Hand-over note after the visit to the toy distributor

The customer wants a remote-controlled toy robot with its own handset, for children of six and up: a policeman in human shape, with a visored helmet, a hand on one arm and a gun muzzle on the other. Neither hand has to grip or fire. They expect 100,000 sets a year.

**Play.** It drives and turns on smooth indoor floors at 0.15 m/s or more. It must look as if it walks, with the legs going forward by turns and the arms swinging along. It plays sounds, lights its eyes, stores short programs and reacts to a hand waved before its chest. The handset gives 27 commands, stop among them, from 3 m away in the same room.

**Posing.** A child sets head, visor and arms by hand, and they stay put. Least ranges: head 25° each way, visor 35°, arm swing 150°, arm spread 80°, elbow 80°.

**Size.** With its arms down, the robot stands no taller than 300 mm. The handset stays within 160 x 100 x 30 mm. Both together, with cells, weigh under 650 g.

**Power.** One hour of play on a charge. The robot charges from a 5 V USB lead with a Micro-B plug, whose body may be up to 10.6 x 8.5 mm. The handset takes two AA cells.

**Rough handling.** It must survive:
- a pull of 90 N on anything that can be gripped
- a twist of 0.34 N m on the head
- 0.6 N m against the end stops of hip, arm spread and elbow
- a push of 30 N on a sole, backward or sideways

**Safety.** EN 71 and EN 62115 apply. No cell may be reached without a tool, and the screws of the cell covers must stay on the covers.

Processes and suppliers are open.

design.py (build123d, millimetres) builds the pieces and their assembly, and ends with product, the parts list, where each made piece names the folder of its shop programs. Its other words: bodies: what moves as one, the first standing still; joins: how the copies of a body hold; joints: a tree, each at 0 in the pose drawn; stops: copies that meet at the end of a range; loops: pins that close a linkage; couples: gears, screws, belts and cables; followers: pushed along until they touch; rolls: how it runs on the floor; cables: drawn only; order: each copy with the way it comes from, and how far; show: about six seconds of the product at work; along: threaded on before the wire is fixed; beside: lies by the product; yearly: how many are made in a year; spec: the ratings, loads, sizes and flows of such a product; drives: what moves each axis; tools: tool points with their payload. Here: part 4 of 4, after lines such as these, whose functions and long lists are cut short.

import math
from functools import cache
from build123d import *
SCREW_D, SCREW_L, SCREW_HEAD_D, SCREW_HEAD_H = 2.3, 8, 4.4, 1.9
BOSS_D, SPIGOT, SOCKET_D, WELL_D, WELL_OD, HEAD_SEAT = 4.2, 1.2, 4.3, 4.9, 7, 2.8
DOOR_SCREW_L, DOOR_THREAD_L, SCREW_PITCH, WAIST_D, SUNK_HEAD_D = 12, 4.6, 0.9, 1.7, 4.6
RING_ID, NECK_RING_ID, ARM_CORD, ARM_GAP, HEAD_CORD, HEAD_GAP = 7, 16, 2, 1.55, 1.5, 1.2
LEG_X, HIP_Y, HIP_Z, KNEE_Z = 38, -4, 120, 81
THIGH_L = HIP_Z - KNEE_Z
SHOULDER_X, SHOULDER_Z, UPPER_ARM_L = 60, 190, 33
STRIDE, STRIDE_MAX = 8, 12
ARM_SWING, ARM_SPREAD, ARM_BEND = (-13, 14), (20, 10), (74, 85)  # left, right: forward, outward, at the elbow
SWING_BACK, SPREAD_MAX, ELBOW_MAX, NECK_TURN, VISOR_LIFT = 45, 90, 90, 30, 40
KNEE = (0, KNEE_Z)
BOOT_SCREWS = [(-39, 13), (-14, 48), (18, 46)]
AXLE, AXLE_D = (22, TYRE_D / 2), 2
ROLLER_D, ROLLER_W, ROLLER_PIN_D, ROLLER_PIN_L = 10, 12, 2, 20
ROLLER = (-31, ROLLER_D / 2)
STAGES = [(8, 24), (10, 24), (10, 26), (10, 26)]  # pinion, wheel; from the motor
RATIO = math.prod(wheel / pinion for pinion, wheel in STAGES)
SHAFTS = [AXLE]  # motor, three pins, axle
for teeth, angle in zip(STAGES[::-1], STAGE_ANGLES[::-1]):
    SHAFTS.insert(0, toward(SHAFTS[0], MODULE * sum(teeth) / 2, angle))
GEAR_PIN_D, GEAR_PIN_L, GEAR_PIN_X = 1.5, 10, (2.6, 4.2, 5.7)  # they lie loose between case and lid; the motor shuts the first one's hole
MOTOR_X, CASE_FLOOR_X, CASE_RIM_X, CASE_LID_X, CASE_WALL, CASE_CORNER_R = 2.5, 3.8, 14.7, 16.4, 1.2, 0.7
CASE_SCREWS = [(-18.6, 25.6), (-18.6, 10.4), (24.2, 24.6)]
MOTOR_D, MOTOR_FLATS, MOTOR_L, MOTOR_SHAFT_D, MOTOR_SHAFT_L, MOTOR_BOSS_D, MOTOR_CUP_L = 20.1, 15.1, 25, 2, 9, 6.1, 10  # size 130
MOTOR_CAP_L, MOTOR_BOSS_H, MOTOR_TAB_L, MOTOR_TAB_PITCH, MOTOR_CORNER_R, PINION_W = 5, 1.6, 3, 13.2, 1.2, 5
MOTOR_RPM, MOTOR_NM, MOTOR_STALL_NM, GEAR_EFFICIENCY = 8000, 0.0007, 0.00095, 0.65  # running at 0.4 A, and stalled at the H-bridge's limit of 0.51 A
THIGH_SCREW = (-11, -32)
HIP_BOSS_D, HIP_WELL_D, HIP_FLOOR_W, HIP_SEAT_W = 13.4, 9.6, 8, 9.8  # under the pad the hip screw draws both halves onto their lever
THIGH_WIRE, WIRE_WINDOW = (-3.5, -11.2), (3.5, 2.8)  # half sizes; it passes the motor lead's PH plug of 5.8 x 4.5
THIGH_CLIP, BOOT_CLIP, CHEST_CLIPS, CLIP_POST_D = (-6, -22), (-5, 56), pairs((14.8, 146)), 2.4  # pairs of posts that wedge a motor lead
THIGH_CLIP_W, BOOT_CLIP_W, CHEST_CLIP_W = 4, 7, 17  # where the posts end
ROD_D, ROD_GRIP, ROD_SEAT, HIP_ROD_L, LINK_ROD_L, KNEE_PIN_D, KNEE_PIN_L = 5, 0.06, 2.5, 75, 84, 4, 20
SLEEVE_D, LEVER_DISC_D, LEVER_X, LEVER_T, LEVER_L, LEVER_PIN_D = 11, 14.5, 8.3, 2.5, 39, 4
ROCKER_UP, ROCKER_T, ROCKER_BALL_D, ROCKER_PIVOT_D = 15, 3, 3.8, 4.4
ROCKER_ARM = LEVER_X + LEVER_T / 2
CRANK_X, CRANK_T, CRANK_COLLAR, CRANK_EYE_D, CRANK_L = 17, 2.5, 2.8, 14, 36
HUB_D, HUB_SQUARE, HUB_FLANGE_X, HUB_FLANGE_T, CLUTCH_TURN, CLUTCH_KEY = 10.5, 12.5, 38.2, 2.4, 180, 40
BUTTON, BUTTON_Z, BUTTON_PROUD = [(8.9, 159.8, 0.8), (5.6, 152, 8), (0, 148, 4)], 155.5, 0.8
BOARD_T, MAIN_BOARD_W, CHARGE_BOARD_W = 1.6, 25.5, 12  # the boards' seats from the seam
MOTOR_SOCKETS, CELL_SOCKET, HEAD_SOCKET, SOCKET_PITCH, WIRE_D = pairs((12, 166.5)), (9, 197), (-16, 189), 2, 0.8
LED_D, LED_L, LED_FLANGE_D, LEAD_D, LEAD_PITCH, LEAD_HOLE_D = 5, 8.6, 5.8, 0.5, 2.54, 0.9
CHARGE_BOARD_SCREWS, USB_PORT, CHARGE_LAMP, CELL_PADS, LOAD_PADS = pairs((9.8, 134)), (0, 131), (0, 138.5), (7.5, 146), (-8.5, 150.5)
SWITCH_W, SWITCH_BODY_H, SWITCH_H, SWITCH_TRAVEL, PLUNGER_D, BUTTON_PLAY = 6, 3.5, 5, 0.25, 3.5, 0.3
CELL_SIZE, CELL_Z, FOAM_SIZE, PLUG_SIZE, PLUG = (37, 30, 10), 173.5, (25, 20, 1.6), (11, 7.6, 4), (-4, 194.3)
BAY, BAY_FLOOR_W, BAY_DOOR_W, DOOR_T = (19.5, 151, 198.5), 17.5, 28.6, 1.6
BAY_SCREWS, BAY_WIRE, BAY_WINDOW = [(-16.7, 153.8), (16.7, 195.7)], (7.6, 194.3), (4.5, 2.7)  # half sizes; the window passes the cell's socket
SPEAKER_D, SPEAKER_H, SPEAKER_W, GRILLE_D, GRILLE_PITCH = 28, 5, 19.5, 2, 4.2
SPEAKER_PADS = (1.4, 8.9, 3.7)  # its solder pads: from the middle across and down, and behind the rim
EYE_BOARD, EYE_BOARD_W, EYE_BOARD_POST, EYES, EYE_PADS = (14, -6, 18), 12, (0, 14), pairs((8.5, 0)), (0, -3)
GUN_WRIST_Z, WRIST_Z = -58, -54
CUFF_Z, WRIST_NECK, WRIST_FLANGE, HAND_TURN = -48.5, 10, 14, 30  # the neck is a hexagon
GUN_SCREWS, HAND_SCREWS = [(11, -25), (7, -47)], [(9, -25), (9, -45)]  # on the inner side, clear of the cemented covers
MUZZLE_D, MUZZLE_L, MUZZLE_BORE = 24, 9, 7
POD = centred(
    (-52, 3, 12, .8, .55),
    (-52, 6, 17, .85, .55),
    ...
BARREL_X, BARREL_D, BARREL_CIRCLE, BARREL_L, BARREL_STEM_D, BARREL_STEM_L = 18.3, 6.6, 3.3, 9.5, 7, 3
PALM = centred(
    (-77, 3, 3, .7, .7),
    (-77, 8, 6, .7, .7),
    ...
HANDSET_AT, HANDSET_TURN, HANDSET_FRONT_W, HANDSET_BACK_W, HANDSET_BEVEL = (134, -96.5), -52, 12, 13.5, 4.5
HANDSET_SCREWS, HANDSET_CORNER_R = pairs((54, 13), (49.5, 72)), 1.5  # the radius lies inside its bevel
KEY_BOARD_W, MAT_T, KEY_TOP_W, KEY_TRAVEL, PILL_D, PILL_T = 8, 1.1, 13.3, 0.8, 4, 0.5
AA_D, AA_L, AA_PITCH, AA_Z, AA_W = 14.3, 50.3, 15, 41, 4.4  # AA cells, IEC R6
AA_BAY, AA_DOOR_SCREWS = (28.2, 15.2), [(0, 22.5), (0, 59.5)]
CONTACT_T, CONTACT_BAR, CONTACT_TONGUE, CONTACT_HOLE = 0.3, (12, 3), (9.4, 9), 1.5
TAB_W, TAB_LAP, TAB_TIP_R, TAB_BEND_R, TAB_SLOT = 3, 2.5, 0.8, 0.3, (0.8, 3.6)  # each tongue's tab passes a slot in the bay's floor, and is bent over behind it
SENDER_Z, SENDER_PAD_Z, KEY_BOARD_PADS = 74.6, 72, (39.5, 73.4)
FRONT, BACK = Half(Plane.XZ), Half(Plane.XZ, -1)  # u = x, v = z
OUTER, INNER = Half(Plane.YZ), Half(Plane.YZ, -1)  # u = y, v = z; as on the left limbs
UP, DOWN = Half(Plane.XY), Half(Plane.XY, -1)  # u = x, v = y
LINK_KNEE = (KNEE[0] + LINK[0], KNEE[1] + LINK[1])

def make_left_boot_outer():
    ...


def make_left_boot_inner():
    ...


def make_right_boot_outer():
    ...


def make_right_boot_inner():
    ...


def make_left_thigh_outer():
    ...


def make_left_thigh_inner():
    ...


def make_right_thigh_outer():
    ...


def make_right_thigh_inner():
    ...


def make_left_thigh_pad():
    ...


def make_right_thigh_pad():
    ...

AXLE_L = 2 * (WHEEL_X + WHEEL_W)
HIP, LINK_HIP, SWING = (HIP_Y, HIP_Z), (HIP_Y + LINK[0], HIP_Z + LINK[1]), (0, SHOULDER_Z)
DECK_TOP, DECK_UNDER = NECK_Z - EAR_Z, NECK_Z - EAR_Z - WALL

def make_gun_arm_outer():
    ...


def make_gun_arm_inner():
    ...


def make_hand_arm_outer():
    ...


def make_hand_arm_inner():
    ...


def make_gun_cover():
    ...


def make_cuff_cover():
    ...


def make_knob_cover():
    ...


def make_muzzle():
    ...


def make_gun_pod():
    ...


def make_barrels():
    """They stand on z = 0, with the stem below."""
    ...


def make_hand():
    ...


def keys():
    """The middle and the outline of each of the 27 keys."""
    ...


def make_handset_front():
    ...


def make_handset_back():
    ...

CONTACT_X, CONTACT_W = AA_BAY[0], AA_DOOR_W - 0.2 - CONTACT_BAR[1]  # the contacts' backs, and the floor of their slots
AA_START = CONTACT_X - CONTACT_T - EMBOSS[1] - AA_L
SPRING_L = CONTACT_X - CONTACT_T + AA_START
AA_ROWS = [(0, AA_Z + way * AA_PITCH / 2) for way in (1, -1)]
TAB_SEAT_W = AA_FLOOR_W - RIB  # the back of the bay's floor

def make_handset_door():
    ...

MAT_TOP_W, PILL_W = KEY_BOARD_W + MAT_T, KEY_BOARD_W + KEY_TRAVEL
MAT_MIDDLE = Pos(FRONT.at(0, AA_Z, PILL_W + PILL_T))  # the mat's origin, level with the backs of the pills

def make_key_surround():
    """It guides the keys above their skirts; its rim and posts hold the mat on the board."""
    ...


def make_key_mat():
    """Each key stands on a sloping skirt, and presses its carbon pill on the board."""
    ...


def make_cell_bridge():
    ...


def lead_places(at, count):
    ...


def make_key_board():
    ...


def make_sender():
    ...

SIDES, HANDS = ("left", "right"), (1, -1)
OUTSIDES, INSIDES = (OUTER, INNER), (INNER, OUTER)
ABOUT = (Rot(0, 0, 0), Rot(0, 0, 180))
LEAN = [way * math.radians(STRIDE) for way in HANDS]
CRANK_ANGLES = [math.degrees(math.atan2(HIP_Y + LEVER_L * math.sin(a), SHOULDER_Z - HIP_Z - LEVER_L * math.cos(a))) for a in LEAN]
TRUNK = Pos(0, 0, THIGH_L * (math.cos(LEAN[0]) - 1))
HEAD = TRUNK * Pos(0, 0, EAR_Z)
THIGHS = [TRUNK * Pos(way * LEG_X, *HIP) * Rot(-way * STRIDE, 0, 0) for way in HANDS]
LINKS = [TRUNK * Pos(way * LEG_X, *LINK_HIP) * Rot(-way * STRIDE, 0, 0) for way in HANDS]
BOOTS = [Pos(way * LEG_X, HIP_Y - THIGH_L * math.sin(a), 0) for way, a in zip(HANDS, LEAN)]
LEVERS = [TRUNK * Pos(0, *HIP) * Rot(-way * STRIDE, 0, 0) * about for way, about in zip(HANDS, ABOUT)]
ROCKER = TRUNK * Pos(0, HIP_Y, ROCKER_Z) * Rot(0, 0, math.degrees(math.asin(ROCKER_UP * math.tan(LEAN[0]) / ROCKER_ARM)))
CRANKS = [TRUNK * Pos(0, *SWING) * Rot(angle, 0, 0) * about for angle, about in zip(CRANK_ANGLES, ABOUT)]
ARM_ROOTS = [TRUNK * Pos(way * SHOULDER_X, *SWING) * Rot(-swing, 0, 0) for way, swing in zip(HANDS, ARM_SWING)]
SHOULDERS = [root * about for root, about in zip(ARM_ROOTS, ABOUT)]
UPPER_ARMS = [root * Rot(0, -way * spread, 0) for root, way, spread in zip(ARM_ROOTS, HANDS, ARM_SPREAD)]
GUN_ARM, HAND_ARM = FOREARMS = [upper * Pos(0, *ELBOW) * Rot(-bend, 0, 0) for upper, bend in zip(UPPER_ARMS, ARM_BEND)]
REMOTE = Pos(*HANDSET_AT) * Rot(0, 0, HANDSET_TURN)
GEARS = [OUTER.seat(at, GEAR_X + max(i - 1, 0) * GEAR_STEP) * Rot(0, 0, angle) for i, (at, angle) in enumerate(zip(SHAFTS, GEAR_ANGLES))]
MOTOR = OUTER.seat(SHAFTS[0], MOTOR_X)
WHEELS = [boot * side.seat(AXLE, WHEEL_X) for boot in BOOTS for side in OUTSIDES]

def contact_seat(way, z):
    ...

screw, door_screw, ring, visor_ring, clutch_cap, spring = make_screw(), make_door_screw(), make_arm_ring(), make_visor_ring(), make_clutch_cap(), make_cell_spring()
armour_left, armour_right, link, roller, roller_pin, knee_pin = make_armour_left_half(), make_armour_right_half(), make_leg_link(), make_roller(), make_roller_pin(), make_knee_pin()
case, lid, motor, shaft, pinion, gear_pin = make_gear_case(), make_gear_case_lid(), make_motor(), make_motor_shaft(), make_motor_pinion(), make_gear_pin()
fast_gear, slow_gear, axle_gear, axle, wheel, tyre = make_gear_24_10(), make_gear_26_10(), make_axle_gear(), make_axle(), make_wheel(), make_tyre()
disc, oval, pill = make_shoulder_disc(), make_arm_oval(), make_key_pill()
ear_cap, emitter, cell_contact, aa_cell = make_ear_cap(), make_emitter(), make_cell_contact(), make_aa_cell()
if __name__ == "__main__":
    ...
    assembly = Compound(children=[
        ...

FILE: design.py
        GUN_ARM * make_gun_arm_outer(),  # Gun arm outer-1
        GUN_ARM * make_gun_arm_inner(),  # Gun arm inner-1
        *[GUN_ARM * INNER.seat(at, HEAD_SEAT) * screw for at in GUN_SCREWS],  # Gun arm screw
        GUN_ARM * make_gun_cover(),  # Gun cover-1
        *[GUN_ARM * about * oval for about in ABOUT],  # Arm oval
        GUN_ARM * make_muzzle(),  # Muzzle-1
        HAND_ARM * make_hand_arm_outer(),  # Hand arm outer-1
        HAND_ARM * make_hand_arm_inner(),  # Hand arm inner-1
        *[HAND_ARM * OUTER.seat(at, HEAD_SEAT) * screw for at in HAND_SCREWS],  # Hand arm screw
        HAND_ARM * make_cuff_cover(),  # Cuff cover-1
        HAND_ARM * ABOUT[1] * make_knob_cover(),  # Knob cover-1
        HAND_ARM * make_gun_pod(),  # Gun pod-1
        HAND_ARM * DOWN.seat((-BARREL_X, 0), -POD[0][0]) * make_barrels(),  # Barrels-1
        HAND_ARM * Rot(0, 0, HAND_TURN) * make_hand(),  # Hand-1

        THIGHS[0] * make_left_thigh_outer(),  # Left thigh outer-1
        THIGHS[0] * make_left_thigh_inner(),  # Left thigh inner-1
        THIGHS[0] * make_left_thigh_pad(),  # Left thigh pad-1
        THIGHS[1] * make_right_thigh_outer(),  # Right thigh outer-1
        THIGHS[1] * make_right_thigh_inner(),  # Right thigh inner-1
        THIGHS[1] * make_right_thigh_pad(),  # Right thigh pad-1
        *[place * side.seat(THIGH_SCREW, HEAD_SEAT) * screw for place, side in zip(THIGHS, INSIDES)],  # Thigh screw
        *[place * side.seat((0, 0), HIP_SEAT_W) * screw for place, side in zip(THIGHS, OUTSIDES)],  # Hip screw
        *[place * about * link for place, about in zip(LINKS, ABOUT)],  # Leg link
        BOOTS[0] * make_left_boot_outer(),  # Left boot outer-1
        BOOTS[0] * make_left_boot_inner(),  # Left boot inner-1
        BOOTS[1] * make_right_boot_outer(),  # Right boot outer-1
        BOOTS[1] * make_right_boot_inner(),  # Right boot inner-1
        *[place * side.seat(at, HEAD_SEAT) * screw for place, side in zip(BOOTS, INSIDES) for at in BOOT_SCREWS + [KNEE]],  # Boot screw
        *[place * armour_left for place in BOOTS],  # Armour left half
        *[place * armour_right for place in BOOTS],  # Armour right half
        *[place * OUTER.seat(LINK_KNEE, -KNEE_PIN_L / 2) * knee_pin for place in BOOTS],  # Knee pin
        *[place * OUTER.seat(ROLLER, -ROLLER_PIN_L / 2) * roller_pin for place in BOOTS],  # Roller pin
        *[place * OUTER.seat(ROLLER, 0) * roller for place in BOOTS],  # Roller

        *[place * case for place in BOOTS],  # Gear case
        *[place * lid for place in BOOTS],  # Gear case lid
        *[place * OUTER.seat(at, CASE_LID_X) * screw for place in BOOTS for at in CASE_SCREWS],  # Gear case screw
        *[place * MOTOR * motor for place in BOOTS],  # Motor
        *[place * MOTOR * shaft for place in BOOTS],  # Motor shaft
        *[place * GEARS[0] * pinion for place in BOOTS],  # Motor pinion
        *[place * OUTER.seat(at, x) * gear_pin for place in BOOTS for at, x in zip(SHAFTS[1:4], GEAR_PIN_X)],  # Gear pin
        *[place * seat * fast_gear for place in BOOTS for seat in GEARS[1:3]],  # Gear 24 10
        *[place * GEARS[3] * slow_gear for place in BOOTS],  # Gear 26 10
        *[place * GEARS[4] * axle_gear for place in BOOTS],  # Axle gear
        *[place * OUTER.seat(AXLE, -AXLE_L / 2) * axle for place in BOOTS],  # Axle
        *[place * wheel for place in WHEELS],  # Wheel
        *[place * tyre for place in WHEELS],  # Tyre

        REMOTE * make_handset_front(),  # Handset front-1
        REMOTE * make_handset_back(),  # Handset back-1
        *[REMOTE * BACK.seat(at, HEAD_SEAT) * screw for at in HANDSET_SCREWS],  # Handset screw
        REMOTE * make_key_surround(),  # Key surround-1
        REMOTE * MAT_MIDDLE * make_key_mat(),  # Key mat-1
        *[REMOTE * FRONT.seat(at, PILL_W) * pill for at, _ in keys()],  # Key pill
        REMOTE * BACK.seat((0, AA_Z), -KEY_BOARD_W) * make_key_board(),  # Key board-1
        REMOTE * Pos(0, 0, SENDER_Z) * ABOUT[1] * make_sender(),  # Infrared sender-1
        *[REMOTE * contact_seat(1, z) * cell_contact for _, z in AA_ROWS],  # Cell contact
        REMOTE * contact_seat(-1, AA_Z) * make_cell_bridge(),  # Cell bridge-1
        *[REMOTE * side.seat((AA_W, z), AA_START - SPRING_L) * spring for side, (_, z) in zip(OUTSIDES, AA_ROWS)],  # Cell spring
        *[REMOTE * side.seat((AA_W, z), AA_START) * aa_cell for side, (_, z) in zip(OUTSIDES, AA_ROWS)],  # AA cell
        REMOTE * make_handset_door(),  # Handset door-1
        *[REMOTE * BACK.seat(at, HANDSET_BACK_W) * door_screw for at in AA_DOOR_SCREWS],  # Handset door screw
    ])


# ---------------------------------------------------------------- product

X, Y, Z = [1, 0, 0], [0, 1, 0], [0, 0, 1]
AHEAD, BEHIND, ABOVE, BELOW, LEFT, RIGHT = (0, -1, 0), (0, 1, 0), (0, 0, 1), (0, 0, -1), (1, 0, 0), (-1, 0, 0)


def spot(place, x=0, y=0, z=0):
    return [round(v, 3) for v in (place * Pos(x, y, z)).position]


def heading(place, way):
    return [round(v, 5) for v in (place * Pos(*way)).position - place.position]


def copies(name, count=1, side=0):
    """The copies of a piece that belong to one side."""
    return [f"{name}-{side * count + i + 1}" for i in range(count)]


def of_side(side, *names):
    """One side's copies; a name alone has one a side, or give (name, count)."""
    return [copy for name in names for copy in (copies(name, 1, side) if isinstance(name, str) else copies(*name, side))]


def made(material, finish, *names, **words):
    return {name: {"folder": name.lower().replace(" ", "_"), "material": material, "finish": finish, **words} for name in names}


def bought(what, *names, **words):
    return {name: {"bought": what, **words} for name in names}


def hinge(name, on, moves, place, way, limits=None, **words):
    return {"name": name, "type": "hinge", "on": on, "moves": moves, "at": spot(place), "axis": heading(place, way), **({"range": [round(v, 2) for v in limits]} if limits else {}), **words}


def put(what, place=None, way=None, travel=30):
    step = {"put": [what] if isinstance(what, str) else what}
    return {**step, "from": heading(place, way), "travel": travel} if way else step


def swung_in(what, crank, turn):
    """An arm's fork is hooked on from above. The arm then turns about the point under the shoulder that is abreast of the lever's pin."""
    under = (SHOULDER_Z - HIP_Z - LEVER_L * math.cos(LEAN[0])) / math.cos(math.radians(crank)) ** 2
    return {**put(what, Rot(crank + turn, 0, 0), ABOVE, 40), "turn": {"at": spot(TRUNK, z=SHOULDER_Z - under), "axis": X, "angle": turn}}


def wire(points, colour):
    """Each point is (body, place, x, y, z)."""
    spots = [Vector(spot(*point[1:])) for point in points]
    legs = [(b - a).normalized() for a, b in zip(spots, spots[1:])]
    ways = [(a + b).normalized() for a, b in zip(legs[:1] + legs, legs + legs[-1:])]
    return {"d": WIRE_D, "finish": f"{colour} plastic", "through": [[point[0], list(at), [round(v, 3) for v in way]] for point, at, way in zip(points, spots, ways)]}


def wires(start, run, end, across, colours=("red", "black")):
    """Wires side by side; start and end have a point for each."""
    lanes = [((len(colours) - 1) / 2 - i) * 1.1 * WIRE_D for i in range(len(colours))]
    return [wire([first, *((body, place, *(Vector(*xyz) + Vector(across) * lane)) for body, place, *xyz in run), last], colour)
            for lane, first, last, colour in zip(lanes, start, end, colours)]


def in_torso(*points):
    return [("torso", TRUNK, *point) for point in points]


def in_head(*points):
    return [("head", HEAD, *point) for point in points]


def socket(at, along=(1, 0)):
    """Two neighbouring pins of a socket on the main board."""
    return in_torso(*((at[0] + way * along[0] * SOCKET_PITCH / 2, BOARD_T - MAIN_BOARD_W, at[1] + way * along[1] * SOCKET_PITCH / 2) for way in HANDS))


TOY_MOTOR = "small brushed DC motor 130, 3.7 V, 13000 rpm, shaft with a flat"
TACT_SWITCH = "tactile switch 6 x 6 x 5, surface mount, 1.6 N"
pieces = {
    **made("ABS", "white plastic", "Torso front", "Torso back", "Handle", "Battery door", "Helmet front", "Helmet back", "Ear cap", "Shoulder boss shell", "Shoulder screw shell",
           "Upper arm boss half", "Upper arm screw half", "Right upper arm boss half", "Right upper arm screw half", "Gun arm outer", "Gun arm inner", "Hand arm outer",
           "Hand arm inner", "Hand", "Left thigh outer", "Left thigh inner", "Right thigh outer", "Right thigh inner", "Left boot outer", "Left boot inner",
           "Right boot outer", "Right boot inner", "Hip block", "Handset front", "Handset back", "Handset door"),
    **made("ABS", "#d3202a plastic", "Collar front", "Collar back", "Chest boss", "Power button", "Shoulder disc", "Gun cover", "Arm oval", "Cuff cover", "Knob cover", "Gun pod",
           "Left thigh pad", "Right thigh pad", "Armour left half", "Armour right half"),
    **made("ABS", "black plastic", "Muzzle", "Barrels", "Sensor shroud"),  # carbon black stops infrared
    **made("ABS", "#30343a plastic", "Key surround"),
    **made("PC", "#101418 plastic", "Visor", "Face plate"),  # smoked: the eyes shine through
    **made("acetal (POM)", "white plastic", "Rocker", "Hip lever", "Leg link", "Arm crank", "Shoulder hub", "Clutch cap", "Roller", "Gear case", "Gear case lid",
           "Motor pinion", "Gear 24 10", "Gear 26 10", "Axle gear", "Wheel"),
    **made("TPE", "grey rubber", "Tyre"),
    **made("silicone", "#35c878 rubber", "Key mat"),  # 45 Shore A; its keys give on their skirts, and have no joints
    **made("cold-heading steel C10C", "nickel", "Axle"),
    **made("bolt steel 23MnB4", "nickel", "Hip rod", "Link rod"),
    **made("steel DC01", "nickel", "Cell contact", "Cell bridge", set=True),
    **made("spring steel", "nickel", "Cell spring"),
    **made("FR4", "green", "Main board", "Charge board", "Eye board", "Key board"),
    **bought(f"TAPPING {SCREW_D}x{SCREW_L}", "Torso screw", "Handle screw", "Main board screw", "Charge board screw", "Helmet screw", "Eye board screw",
             "Rocker screw", "Clutch screw", "Shoulder screw", "Upper arm screw", "Gun arm screw", "Hand arm screw", "Thigh screw", "Hip screw", "Boot screw", "Gear case screw", "Handset screw"),
    **bought(f"captive countersunk screw for plastics {SCREW_D} x {DOOR_SCREW_L}, waisted shank, cross recess", "Battery door screw", "Handset door screw", material="steel", finish="zinc steel", grams=0.3,
             threads=[{"male": True, "d": SCREW_D, "pitch": -SCREW_PITCH, "from": [0, 0, DOOR_THREAD_L - DOOR_SCREW_L], "to": [0, 0, -DOOR_SCREW_L]}]),
    **bought(f"conductive keypad pill {PILL_D} x {PILL_T}, carbon-filled silicone, under 100 ohm", "Key pill", material="silicone", finish="black rubber", grams=0.008),
    **bought("large or penny washer ISO7093 M3, 9 x 0.8, zinc steel", "Rocker washer", material="steel", finish="zinc steel", grams=0.35),
    **bought(f"ORING {RING_ID}x{ARM_CORD}", "Clutch ring", "Shoulder ring", "Elbow ring"),
    **bought(f"ORING {RING_ID}x{HEAD_CORD}", "Visor ring"),
    **bought(f"ORING {NECK_RING_ID}x{HEAD_CORD}", "Neck ring"),
    **bought(f"ISO2338 {GEAR_PIN_D}x{GEAR_PIN_L}", "Gear pin"),
    **bought(f"ISO2338 {ROLLER_PIN_D}x{ROLLER_PIN_L}", "Roller pin"),
    **bought(f"ISO2338 {KNEE_PIN_D}x{KNEE_PIN_L}", "Knee pin"),
    **bought("CELL AA", "AA cell"),
    **bought(TOY_MOTOR, "Motor", material="steel", finish="zinc steel", grams=16.6),
    **bought(TOY_MOTOR, "Motor shaft", material="steel", finish="steel", grams=0.27),
    **bought(TACT_SWITCH, "Switch", material="pa6", finish="black plastic", grams=0.25),
    **bought(TACT_SWITCH, "Switch plunger", material="pom", finish="grey plastic", grams=0.034),
    **bought("toy speaker with film cone, 28 mm, 8 ohm, 0.5 W", "Speaker", material="zinc steel", finish="zinc steel", grams=5.5),
    **bought("lithium pouch cell 103035, 3.7 V, 1 Ah, 5 C, with protection board (4 A) and thermistor (10 k), three leads", "Lithium cell", material="cell in aluminium foil", finish="aluminium", grams=24),

    **bought("self-adhesive soft foam pad 25 x 20 x 1.6", "Cell pad", material="foam", finish="grey foam", grams=0.05),
    **bought("wire-to-wire plug and socket, 3 pins, keyed, 3 A", "Cell plug", material="pa6", finish="white plastic", grams=0.4),
    **bought("infrared LED 5 mm, 940 nm, 100 mA", "Infrared emitter", "Infrared sender", material="epoxy", finish="black plastic", grams=0.3),
    **bought("infrared receiver 38 kHz, 2.7 to 5.5 V", "Infrared receiver", material="epoxy", finish="black plastic", grams=0.4)}

bodies = {
    "torso": [],
    "power button": ["Power button-1"],
    "switch plunger": ["Switch plunger-1"],
    "rocker": ["Rocker-1"],
    "head": of_side(0, "Helmet front", "Helmet back", ("Helmet screw", 3), "Face plate", "Eye board", "Eye board screw", "Speaker", "Neck ring", ("Visor ring", 2), ("Ear cap", 2)),
    "visor": ["Visor-1"]}
FOREARM_PIECES = (("Gun arm outer", "Gun arm inner", ("Gun arm screw", 2), "Gun cover", ("Arm oval", 2), "Muzzle"),
                  ("Hand arm outer", "Hand arm inner", ("Hand arm screw", 2), "Cuff cover", "Knob cover", "Gun pod", "Barrels", "Hand"))
FOREARM_HALVES = (("Gun arm outer-1", "Gun arm inner-1"), ("Hand arm outer-1", "Hand arm inner-1"))
UPPER_ARM_HALVES = (("Upper arm boss half-1", "Upper arm screw half-1"), ("Right upper arm boss half-1", "Right upper arm screw half-1"))
PILLS = copies("Key pill", len(keys()))

joins = [[a, b, "glue"] for a, b in (
    ("Collar front-1", "Torso front-1"), ("Collar back-1", "Torso back-1"), ("Chest boss-1", "Torso front-1"), ("Cell pad-1", "Battery door-1"),
    ("Face plate-1", "Helmet front-1"), ("Speaker-1", "Helmet back-1"), *((cap, "Helmet front-1") for cap in copies("Ear cap", 2)),
    ("Gun cover-1", "Gun arm outer-1"), ("Arm oval-1", "Gun arm outer-1"), ("Arm oval-2", "Gun arm inner-1"),
    ("Cuff cover-1", "Hand arm outer-1"), ("Knob cover-1", "Hand arm outer-1"), ("Gun pod-1", "Hand arm outer-1"), ("Barrels-1", "Gun pod-1"))]
joins += [["Hip rod-1", "Hip block-1", "press"], ["Link rod-1", "Hip block-1", "press"], ["Infrared sender-1", "Key board-1", "solder"],
          ["Cell spring-1", "Cell bridge-1", "solder"], ["Cell spring-2", "Cell contact-2", "solder"],
          *([part, "Handset back-1", "stake"] for part in of_side(0, ("Cell contact", 2), "Cell bridge")),
          *([part, "Main board-1", "solder"] for part in of_side(0, "Switch", ("Infrared emitter", 2), "Infrared receiver")),
          *(["Key mat-1", pill, "overmould"] for pill in PILLS)]

joints = [
    hinge("neck", "torso", "head", HEAD * Pos(0, 0, DECK_TOP), ABOVE, (-NECK_TURN, NECK_TURN), holds_by=["Neck ring-1", "Torso front-1"]),
    hinge("visor", "head", "visor", HEAD, RIGHT, (0, VISOR_LIFT), holds_by=["Visor ring-1", "Visor-1"]),
    hinge("rocker", "torso", "rocker", ROCKER, ABOVE),
    {"name": "power", "type": "slide", "on": "torso", "moves": "power button", "at": spot(TRUNK, 0, -MAIN_BOARD_W - SWITCH_H, BUTTON_Z), "axis": Y, "range": [0, BUTTON_PLAY + SWITCH_TRAVEL]},
    {"name": "switch", "type": "slide", "on": "torso", "moves": "switch plunger", "at": spot(TRUNK, 0, -MAIN_BOARD_W - SWITCH_H, BUTTON_Z), "axis": Y, "range": [0, SWITCH_TRAVEL]}]
stops = [{"joint": "neck", "at": angle, "between": ["Helmet back-1", "Torso back-1"]} for angle in (-NECK_TURN, NECK_TURN)]
stops += [{"joint": "visor", "at": angle, "between": ["Visor-1", "Helmet front-1"]} for angle in (0, VISOR_LIFT)]
stops += [{"joint": "left hip", "at": way * STRIDE_MAX - STRIDE, "between": ["Left thigh inner-1", "Leg link-1"]} for way in HANDS]
ROCKER_RATIO = math.degrees(math.asin(ROCKER_UP * math.tan(math.radians(STRIDE_MAX)) / ROCKER_ARM)) / STRIDE_MAX
couples = [{"follows": "rocker", "drive": "left hip", "ratio": ROCKER_RATIO, "between": ["Rocker-1", "Hip lever-1"]},  # balls in slots, not gears: the ratio varies by 5%
           {"follows": "right hip", "drive": "rocker", "ratio": -1 / ROCKER_RATIO, "between": ["Hip lever-2", "Rocker-1"]}]
loops, drives, cables, limb_order = [], [], [], []

for i, (side, way) in enumerate(zip(SIDES, HANDS)):
    n, title, thigh, boot, root, upper, fore = i + 1, side.title(), THIGHS[i], BOOTS[i], SHOULDERS[i], UPPER_ARMS[i], FOREARMS[i]
    outward, inward = (way, 0, 0), (-way, 0, 0)
    thigh_outer, thigh_inner, pad, boot_outer, boot_inner = (f"{title} {name}-1" for name in ("thigh outer", "thigh inner", "thigh pad", "boot outer", "boot inner"))
    train = [f"Motor pinion-{n}", *copies("Gear 24 10", 2, i), f"Gear 26 10-{n}", f"Axle gear-{n}"]
    spindles = [f"{side} {name}" for name in ("motor", "gear 1", "gear 2", "gear 3", "wheels")]
    wheels, tyres, discs = copies("Wheel", 2, i), copies("Tyre", 2, i), copies("Shoulder disc", 2, i)
    boss_half, screw_half = UPPER_ARM_HALVES[i]

    bodies.update({
        f"{side} thigh": [thigh_outer, thigh_inner, pad, *of_side(i, "Thigh screw", "Hip screw", "Hip lever")],
        f"{side} link": [f"Leg link-{n}"],
        f"{side} boot": [boot_outer, boot_inner, *of_side(i, ("Boot screw", 4), "Armour left half", "Armour right half", "Knee pin", "Roller pin", "Gear case", "Gear case lid",
                                                          ("Gear case screw", 3), "Motor", ("Gear pin", 3))],
        f"{side} roller": [f"Roller-{n}"],
        **{name: [wheel] for name, wheel in zip(spindles, train)},
        f"{side} crank": [f"Arm crank-{n}"],
        f"{side} shoulder": of_side(i, "Shoulder hub", "Clutch ring", "Clutch cap", "Clutch screw", "Shoulder boss shell", "Shoulder screw shell", "Shoulder screw", "Shoulder ring") + discs,
        f"{side} upper arm": [boss_half, screw_half, *copies("Upper arm screw", 2, i)],
        f"{side} forearm": of_side(0, *FOREARM_PIECES[i]) + [f"Elbow ring-{n}"]})
    bodies[spindles[0]] += [f"Motor shaft-{n}"]
    bodies[spindles[-1]] += [f"Axle-{n}", *wheels, *tyres]

    joins += [[a, b, "glue"] for a, b in ((pad, thigh_outer), *zip(of_side(i, "Armour left half", "Armour right half"), (boot_outer, boot_inner)[::way]))]
    joins += [[a, b, "snap"] for a, b in zip(discs, of_side(i, "Shoulder boss shell", "Shoulder screw shell"))]
    joins += [[a, b, "press"] for a, b in (
        of_side(i, "Motor", "Gear case"), (train[0], f"Motor shaft-{n}"), *((part, f"Axle-{n}") for part in [train[-1], *wheels]), *zip(tyres, wheels))]  # the tyres are stretched on

    slip = ARM_SWING[i] + CRANK_ANGLES[i]
    swing, spread, bend = (-SWING_BACK - slip, CLUTCH_TURN - SWING_BACK - slip), (-ARM_SPREAD[i], SPREAD_MAX - ARM_SPREAD[i]), (-ARM_BEND[i], ELBOW_MAX - ARM_BEND[i])
    joints += [
        # A hip swings freely: the wheels push its boot, and the drag of their gearing holds it on the floor
        hinge(f"{side} hip", "torso", f"{side} thigh", thigh, RIGHT, (-STRIDE_MAX - way * STRIDE, STRIDE_MAX - way * STRIDE), holds_by="load"),
        hinge(f"{side} knee", f"{side} thigh", f"{side} boot", boot * Pos(0, *KNEE), LEFT),
        hinge(f"{side} link", "torso", f"{side} link", LINKS[i], RIGHT),
        hinge(f"{side} roller", f"{side} boot", f"{side} roller", boot * Pos(0, *ROLLER), LEFT),
        *(hinge(name, f"{side} boot", name, boot * Pos(0, *at), LEFT) for name, at in zip(spindles, SHAFTS)),
        hinge(f"{side} arm rock", "torso", f"{side} crank", TRUNK * Pos(way * CRANK_X, *SWING), RIGHT),
        hinge(f"{side} arm swing", f"{side} crank", f"{side} shoulder", ARM_ROOTS[i], RIGHT, swing, holds_by=[f"Clutch ring-{n}", f"Arm crank-{n}"]),
        hinge(f"{side} arm spread", f"{side} shoulder", f"{side} upper arm", root, AHEAD, spread, holds_by=[f"Shoulder ring-{n}", boss_half]),
        hinge(f"{side} elbow", f"{side} upper arm", f"{side} forearm", fore, RIGHT, bend, holds_by=[f"Elbow ring-{n}", boss_half])]
    for name, limits, pair in (("arm swing", swing, of_side(i, "Shoulder hub", "Arm crank")), ("arm spread", spread, [screw_half, boss_half]),
                               ("elbow", bend, [FOREARM_HALVES[i][0], boss_half])):
        meeting = [[part, f"Shoulder boss shell-{n}"] for part in pair] if name == "arm spread" else [pair, pair]
        stops += [{"joint": f"{side} {name}", "at": round(angle, 2), "between": between} for angle, between in zip(limits, meeting)]
    loops += [
        {"between": [f"{side} link", f"{side} boot"], "at": spot(boot, 0, *LINK_KNEE), "axis": X},
        {"between": [f"{side} crank", f"{side} thigh"], "type": "slot", "at": spot(LEVERS[i], CRANK_X + CRANK_T / 2, 0, LEVER_L), "axis": X, "along": heading(CRANKS[i], BELOW)}]
    couples += [{"follows": spindles[k], "drive": spindles[k + 1], "ratio": -STAGES[k][1] / STAGES[k][0], "between": train[k:k + 2]} for k in (3, 2, 1, 0)]
    drives.append({"joint": spindles[-1], "by": of_side(i, "Motor", "Motor shaft"), "rated": round(MOTOR_NM * RATIO * GEAR_EFFICIENCY, 3),
                   "peak": round(MOTOR_STALL_NM * RATIO * GEAR_EFFICIENCY, 3), "speed": round(6 * MOTOR_RPM / RATIO)})

    (sx, sz), (clip_x, clip_z), (hole_y, hole_z), (motor_y, motor_z) = MOTOR_SOCKETS[i], CHEST_CLIPS[i], THIGH_WIRE, SHAFTS[0]
    cables += wires(
        socket(MOTOR_SOCKETS[i], (0, 1)),
        in_torso((sx, -19, sz), (way * 15.5, -18.5, sz - 3), (way * 16, -21.5, 156), *((clip_x, -CHEST_CLIP_W - 2.5, clip_z + up) for up in (2.5, -2.5)),
                 (clip_x, -15, 135), (clip_x, -17, 125), (clip_x, -13.5, 115), (way * 15, -8.5, 109.8), (way * 17, -7.2, 109.2), (way * 19.4, -7.2, 109.5))
        + [(f"{side} thigh", thigh, way * x, y, z) for x, y, z in (
            (-11, hole_y, hole_z), (2, -7, -14), *((THIGH_CLIP_W + 3, THIGH_CLIP[0], THIGH_CLIP[1] + up) for up in (3, -3)), (6, -5.5, -32), (6, -6.5, -39))]
        + [(f"{side} boot", boot, *point) for point in (
            (way * 5, -9, 73), (way * 6, -11, 66), *((way * (BOOT_CLIP_W + 2.5), BOOT_CLIP[0], BOOT_CLIP[1] + up) for up in (3, -3)), (way * 5 - 4, -6, 44), (-14, motor_y, 34), (-21, motor_y, 29.5))],
        [(f"{side} boot", boot, MOTOR_X - MOTOR_L - 1.5, motor_y + hand * MOTOR_TAB_PITCH / 2, motor_z + 1) for hand in HANDS], BEHIND)

    gearbox = [put(f"Gear case-{n}"),
               {"group": f"{side} motor", "steps": [put(of_side(i, "Motor", "Motor shaft")), put(train[0], boot, LEFT)]}, put(f"@{side} motor", boot, RIGHT),
               put(copies("Gear pin", 3, i), boot, LEFT), *(put(wheel, boot, LEFT) for wheel in train[1:4]),
               {"group": f"{side} axle", "steps": [put(f"Axle-{n}"), put(train[4], boot, LEFT)]}, put(f"@{side} axle", boot, LEFT, 50),
               put(f"Gear case lid-{n}", boot, LEFT), put(copies("Gear case screw", 3, i), boot, LEFT)]
    for wheel, tyre, out in zip(wheels, tyres, (LEFT, RIGHT)):
        gearbox += [put(wheel, boot, out), put(tyre, boot, out)]
    limb_order += [
        {"group": f"{side} gearbox", "steps": gearbox},
        # The leg is built up open in its outer halves. The motor's lead is laid in its clips, and its plug goes out through the window of the inner thigh half.
        {"group": f"{side} leg", "steps": [
            put(boot_outer), put(of_side(i, "Knee pin", "Roller pin"), boot, inward), put(f"Roller-{n}", boot, inward), put(f"@{side} gearbox", boot, inward, 60),
            *(put(part, boot, inward, 50) for part in (thigh_outer, f"Leg link-{n}", thigh_inner, f"Thigh screw-{n}", f"Hip lever-{n}")), put(f"Hip screw-{n}", boot, outward),
            put(boot_inner, boot, inward, 40), put(copies("Boot screw", 4, i), boot, inward, 40),
            put(pad, boot, outward), put(f"Armour left half-{n}", boot, LEFT), put(f"Armour right half-{n}", boot, RIGHT)]}]
    first, second = FOREARM_HALVES[i]
    if side == "left":
        steps = [put("Muzzle-1", fore, inward), put(second, fore, inward), put("Gun cover-1", fore, AHEAD), put(copies("Gun arm screw", 2), fore, RIGHT),
                 put("Arm oval-1", fore, LEFT), put("Arm oval-2", fore, RIGHT)]
    else:
        steps = [put("Hand-1", fore, inward), put(second, fore, inward), put("Cuff cover-1", fore, AHEAD), put("Knob cover-1", fore, BEHIND), put(copies("Hand arm screw", 2), fore, inward),
                 put("Gun pod-1", fore, outward), put("Barrels-1", fore, BELOW)]
    limb_order += [
        {"group": f"{side} forearm", "steps": [put(first), *steps, put(f"Elbow ring-{n}", fore, outward)]},
        {"group": f"{side} upper arm", "steps": [put(boss_half), put(f"@{side} forearm", upper, inward, 40), put(screw_half, upper, inward), put(copies("Upper arm screw", 2, i), upper, inward)]},
        {"group": f"{side} arm", "steps": [
            put(f"Shoulder boss shell-{n}"), put(f"Shoulder ring-{n}", root, BEHIND), put(f"@{side} upper arm", root, BEHIND, 40), put(f"Shoulder hub-{n}", root, BEHIND),
            put(f"Shoulder screw shell-{n}", root, BEHIND), put(f"Shoulder screw-{n}", root, BEHIND), put(discs[0], root, AHEAD), put(discs[1], root, BEHIND),
            *(put(part, root, RIGHT) for part in of_side(i, "Arm crank", "Clutch ring", "Clutch cap", "Clutch screw"))]}]

order = limb_order + [
    {"group": "head", "steps": [
        put("Helmet front-1"), put("Face plate-1", HEAD, BEHIND), put("Eye board-1", HEAD, BEHIND), put("Eye board screw-1", HEAD, BEHIND),
        {"group": "helmet back", "steps": [put("Helmet back-1"), put("Speaker-1", HEAD, AHEAD)]}, put("@helmet back", HEAD, BEHIND), put(copies("Helmet screw", 3), HEAD, BEHIND),
        put("Neck ring-1", HEAD, BELOW)]},
    {"group": "main board", "steps": [put("Main board-1"), put(["Switch-1", "Switch plunger-1"], TRUNK, AHEAD), put("Sensor shroud-1", TRUNK, AHEAD),
                                      put(of_side(0, ("Infrared emitter", 2), "Infrared receiver"), TRUNK, AHEAD)]},
    {"group": "chest", "steps": [put("Torso front-1"), put("Collar front-1", TRUNK, AHEAD, 50), put("Chest boss-1", TRUNK, AHEAD), put("Power button-1", TRUNK, BEHIND, 50),
                                 put("@main board", TRUNK, BEHIND, 50), put(copies("Main board screw", 2), TRUNK, BEHIND)]},
    {"group": "back", "steps": [put("Torso back-1"), put("Collar back-1", TRUNK, BEHIND, 50), put("Handle-1", TRUNK, BEHIND), put(copies("Handle screw", 2), TRUNK, AHEAD),
                                put("Charge board-1", TRUNK, AHEAD), put(copies("Charge board screw", 2), TRUNK, AHEAD)]},
    {"group": "door", "steps": [put("Battery door-1"), put("Cell pad-1", TRUNK, AHEAD)]},
    {"group": "handset", "steps": [
        put("Handset front-1"), put("Key surround-1", REMOTE, BEHIND), {"group": "key mat", "steps": [put("Key mat-1"), put(PILLS, REMOTE, BEHIND)]}, put("@key mat", REMOTE, BEHIND),
        {"group": "key board", "steps": [put("Key board-1"), put("Infrared sender-1", REMOTE, BEHIND)]}, put("@key board", REMOTE, BEHIND),
        {"group": "bridge", "steps": [put("Cell bridge-1"), put("Cell spring-1", REMOTE, LEFT)]}, {"group": "minus", "steps": [put("Cell contact-2"), put("Cell spring-2", REMOTE, RIGHT)]},
        {"group": "handset back", "steps": [put("Handset back-1"), *(put(part, REMOTE, BEHIND) for part in ("Cell contact-1", "@bridge", "@minus"))]}, put("@handset back", REMOTE, BEHIND),
        *(put(parts, REMOTE, BEHIND) for parts in (copies("Handset screw", 4), copies("AA cell", 2), "Handset door-1", copies("Handset door screw", 2)))]},
    {"group": "legs", "steps": [
        put("Hip block-1"), put(["Hip rod-1", "Link rod-1"], TRUNK, LEFT, 90), *(put(part, TRUNK, ABOVE) for part in ("Rocker-1", "Rocker washer-1", "Rocker screw-1")),
        put("@left leg", TRUNK, LEFT, 50), put("@right leg", TRUNK, RIGHT, 50)]},
    *({"group": f"{side} ear", "steps": [put(f"Ear cap-{n}"), put(f"Visor ring-{n}", HEAD, way)]} for n, side, way in zip((1, 2), SIDES, (RIGHT, LEFT))),
    # The chest lies face down as the nest. Each arm's crank is hooked on its lever's pin, and the hub is swung down into its half bores.
    put("@chest"), put("@legs", TRUNK, BEHIND, 100),
    *(swung_in(f"@{side} arm", crank, turn) for side, crank, turn in zip(SIDES, CRANK_ANGLES, (-30, -10))),
    put("@head", TRUNK, BEHIND, 70), put("@back", TRUNK, BEHIND, 60),
    *(put(parts, TRUNK, BEHIND) for parts in (copies("Torso screw", 6), "Lithium cell-1", "Cell plug-1", "@door", copies("Battery door screw", 2))),
    put("Visor-1", HEAD, AHEAD, 50), put("@left ear", HEAD, LEFT), put("@right ear", HEAD, RIGHT),
    put("@handset", REMOTE, AHEAD, 40)]

# Supply rails
# CELL, 3.7 V from the protected lithium cell, 1 A running and 1.3 A with both motors stalled: through the plug in its bay (plus, thermistor, minus) to J2 of the
#   charge board; on through a resettable fuse of 1.5 A and a MOSFET that is off while USB is plugged in; from J3 there to J1 of the main board.
# VBAT, behind the main board's power switch, a MOSFET that the power button turns on and the controller holds on; off, the cell gives 6 uA. It feeds the dual H-bridge
#   (limited to 0.51 A a motor; left motor on J3, right motor on J4, a pair down each leg), the amplifier and the eyes (speaker and eyes on J5, through the neck).
# 3.3 V from the regulator on VBAT, 50 mA: controller, sound memory, infrared receiver and the two chest emitters.
# 5 V from the USB socket of the charge board, 0.25 A: the charger, which the cell's thermistor stops below 2 and above 44 deg C.
# 3 V from the handset's two AA cells, 45 mA in pulses: encoder and infrared sender.
# There are no brakes or encoders. The stop key puts the H-bridge to sleep; the power button, or standing idle, cuts VBAT.
head_x, head_z = HEAD_SOCKET
for lift, y, end, run in (
        (SOCKET_PITCH, -1.2, [(way * LEAD_PITCH / 2, BOARD_T - EYE_BOARD_W, EYE_PADS[1]) for way in HANDS], [(0, -3, -12), (0, -6, -4.5)]),
        (-SOCKET_PITCH, 1.2, [(way * SPEAKER_PADS[0], SPEAKER_W - SPEAKER_PADS[2], -SPEAKER_PADS[1]) for way in HANDS], [(0, 4, -16), (0, 11, -10)])):
    cables += wires(socket((head_x, head_z + lift), (0, 1)), in_torso((head_x, -19, head_z + lift), (-11, -12, 194 + lift), (-3, y - 2, 200 + lift / 2), (0, y, 207))
                    + in_head((0, y, DECK_TOP), (0, y, DECK_TOP + 5), *run), in_head(*end), LEFT)
plug_y, pads_y, CELL_LEADS = BAY_FLOOR_W + PLUG_SIZE[2] / 2, CHARGE_BOARD_W - BOARD_T, ("red", "white", "black")
cell_end, board_end = (in_torso(*((PLUG[0] + end * PLUG_SIZE[0] / 2, plug_y, PLUG[1] + way * SOCKET_PITCH) for way in (1, 0, -1))) for end in (-1, 1))
cables += wires(in_torso(*((-16 - 1.5 * way, plug_y, CELL_Z + CELL_SIZE[1] / 2) for way in (1, 0, -1))), in_torso((-15, plug_y, PLUG[1] - 1), (-12, plug_y, PLUG[1])),
                cell_end, (-0.7, 0, 0.7), CELL_LEADS)
# The cell's leads enter the charge board from behind, where it shields them from the left hip lever
cables += wires(board_end, in_torso((BAY_WIRE[0] - 2.5, plug_y, BAY_WIRE[1]), (BAY_WIRE[0], BAY_FLOOR_W - 1, BAY_WIRE[1]), (BAY_WIRE[0], 12, 190), (CELL_PADS[0], 13, 168), (CELL_PADS[0], 14.5, 150)),
                in_torso(*((x, CHARGE_BOARD_W, z) for x, z in lead_places(CELL_PADS, 3)[::-1])), (0.8, 0, 0.6), CELL_LEADS)
cables += wires(in_torso(*((x, pads_y, z) for x, z in lead_places(LOAD_PADS, 2)[::-1])),
                in_torso((LOAD_PADS[0] + 2, 8, LOAD_PADS[1] + 1.5), (-3, 4, 162), (2, -2, 180), (7, -11, 193), (CELL_SOCKET[0], -18, CELL_SOCKET[1])), socket(CELL_SOCKET), LEFT)
for (_, z), (pad_x, pad_z), lane, colour in zip(AA_ROWS, lead_places(KEY_BOARD_PADS, 2)[::-1], (33.5, 35), ("red", "black")):  # each is soldered to its contact's tab
    run = [(CONTACT_X - TAB_LAP, TAB_SEAT_W - CONTACT_T - WIRE_D / 2, z), (CONTACT_X + 1, -5.4, z), (lane, -4, z + 3), (lane, 0, 64), (pad_x, -1, pad_z - 2), (pad_x, BOARD_T - KEY_BOARD_W, pad_z)]
    cables.append(wire([("torso", REMOTE, *point) for point in run], colour))

STEP = 2 * THIGH_L * math.sin(math.radians(STRIDE_MAX))
product = {
    "name": "6002E remote-controlled toy robot",
    "yearly": 100000,
    "pieces": pieces, "bodies": bodies, "joins": joins, "joints": joints, "stops": stops, "loops": loops, "couples": couples, "drives": drives, "cables": cables, "order": order,
    "followers": [{"joint": "switch", "between": ["Switch plunger-1", "Power button-1"], "toward": -1}],
    "rolls": {"along": list(AHEAD), "wheels": [pair for i, side in enumerate(SIDES) for pair in ([f"{side} wheels", *copies("Tyre", 2, i)], [f"{side} roller", f"Roller-{i + 1}"])]},
    "beside": ["Handset front-1", "Handset back-1"],
    "tools": [{"on": "Muzzle-1", "at": spot(GUN_ARM, z=GUN_WRIST_Z - MUZZLE_L), "payload_kg": 0}, {"on": "Hand-1", "at": spot(HAND_ARM, z=PALM[0][0]), "payload_kg": 0}],  # neither grips
    "show": [
        {"move": {"power": BUTTON_PLAY + SWITCH_TRAVEL}, "seconds": 0.2},
        {"move": {"power": 0, "visor": VISOR_LIFT}, "light": True, "seconds": 0.6},
        *({"move": {"left hip": way * STRIDE_MAX - STRIDE, "roll": round(STEP * step, 1)}, "seconds": 0.5} for step, way in enumerate((-1, 1, -1, 1), 1)),
        {"move": {"left hip": -STRIDE, "roll": 200, "neck": NECK_TURN, "left arm swing": 90, "left elbow": -55, "right arm spread": 55}, "seconds": 1.2},
        {"move": {"neck": -NECK_TURN, "left arm spread": 45, "right arm swing": 70, "right elbow": -60}, "seconds": 0.9},
        {"move": {name: 0 for name in ("roll", "neck", "visor", "left hip", *(f"{side} {joint}" for side in SIDES for joint in ("arm swing", "arm spread", "elbow")))}, "seconds": 1.4}],
    "spec": {"grams": 545, "size": [None, None, 270], "volts": 3.7, "run_hours": 1,
             "loads": [{"joint": "neck", "newton_metres": 0.34}, {"on": "Handle-1", "newtons": 90, "way": list(BEHIND)},  # the torque and pull that toys are tried with
                       *({"joint": f"left {joint}", "newton_metres": 0.6} for joint in ("hip", "arm spread", "elbow")),  # a child's hand against the stops
                       *({"on": "Left boot outer-1", "newtons": 30, "way": list(way), "at": spot(BOOTS[0], 20, 0, 5)} for way in (BEHIND, LEFT))]}}  # and at a sole
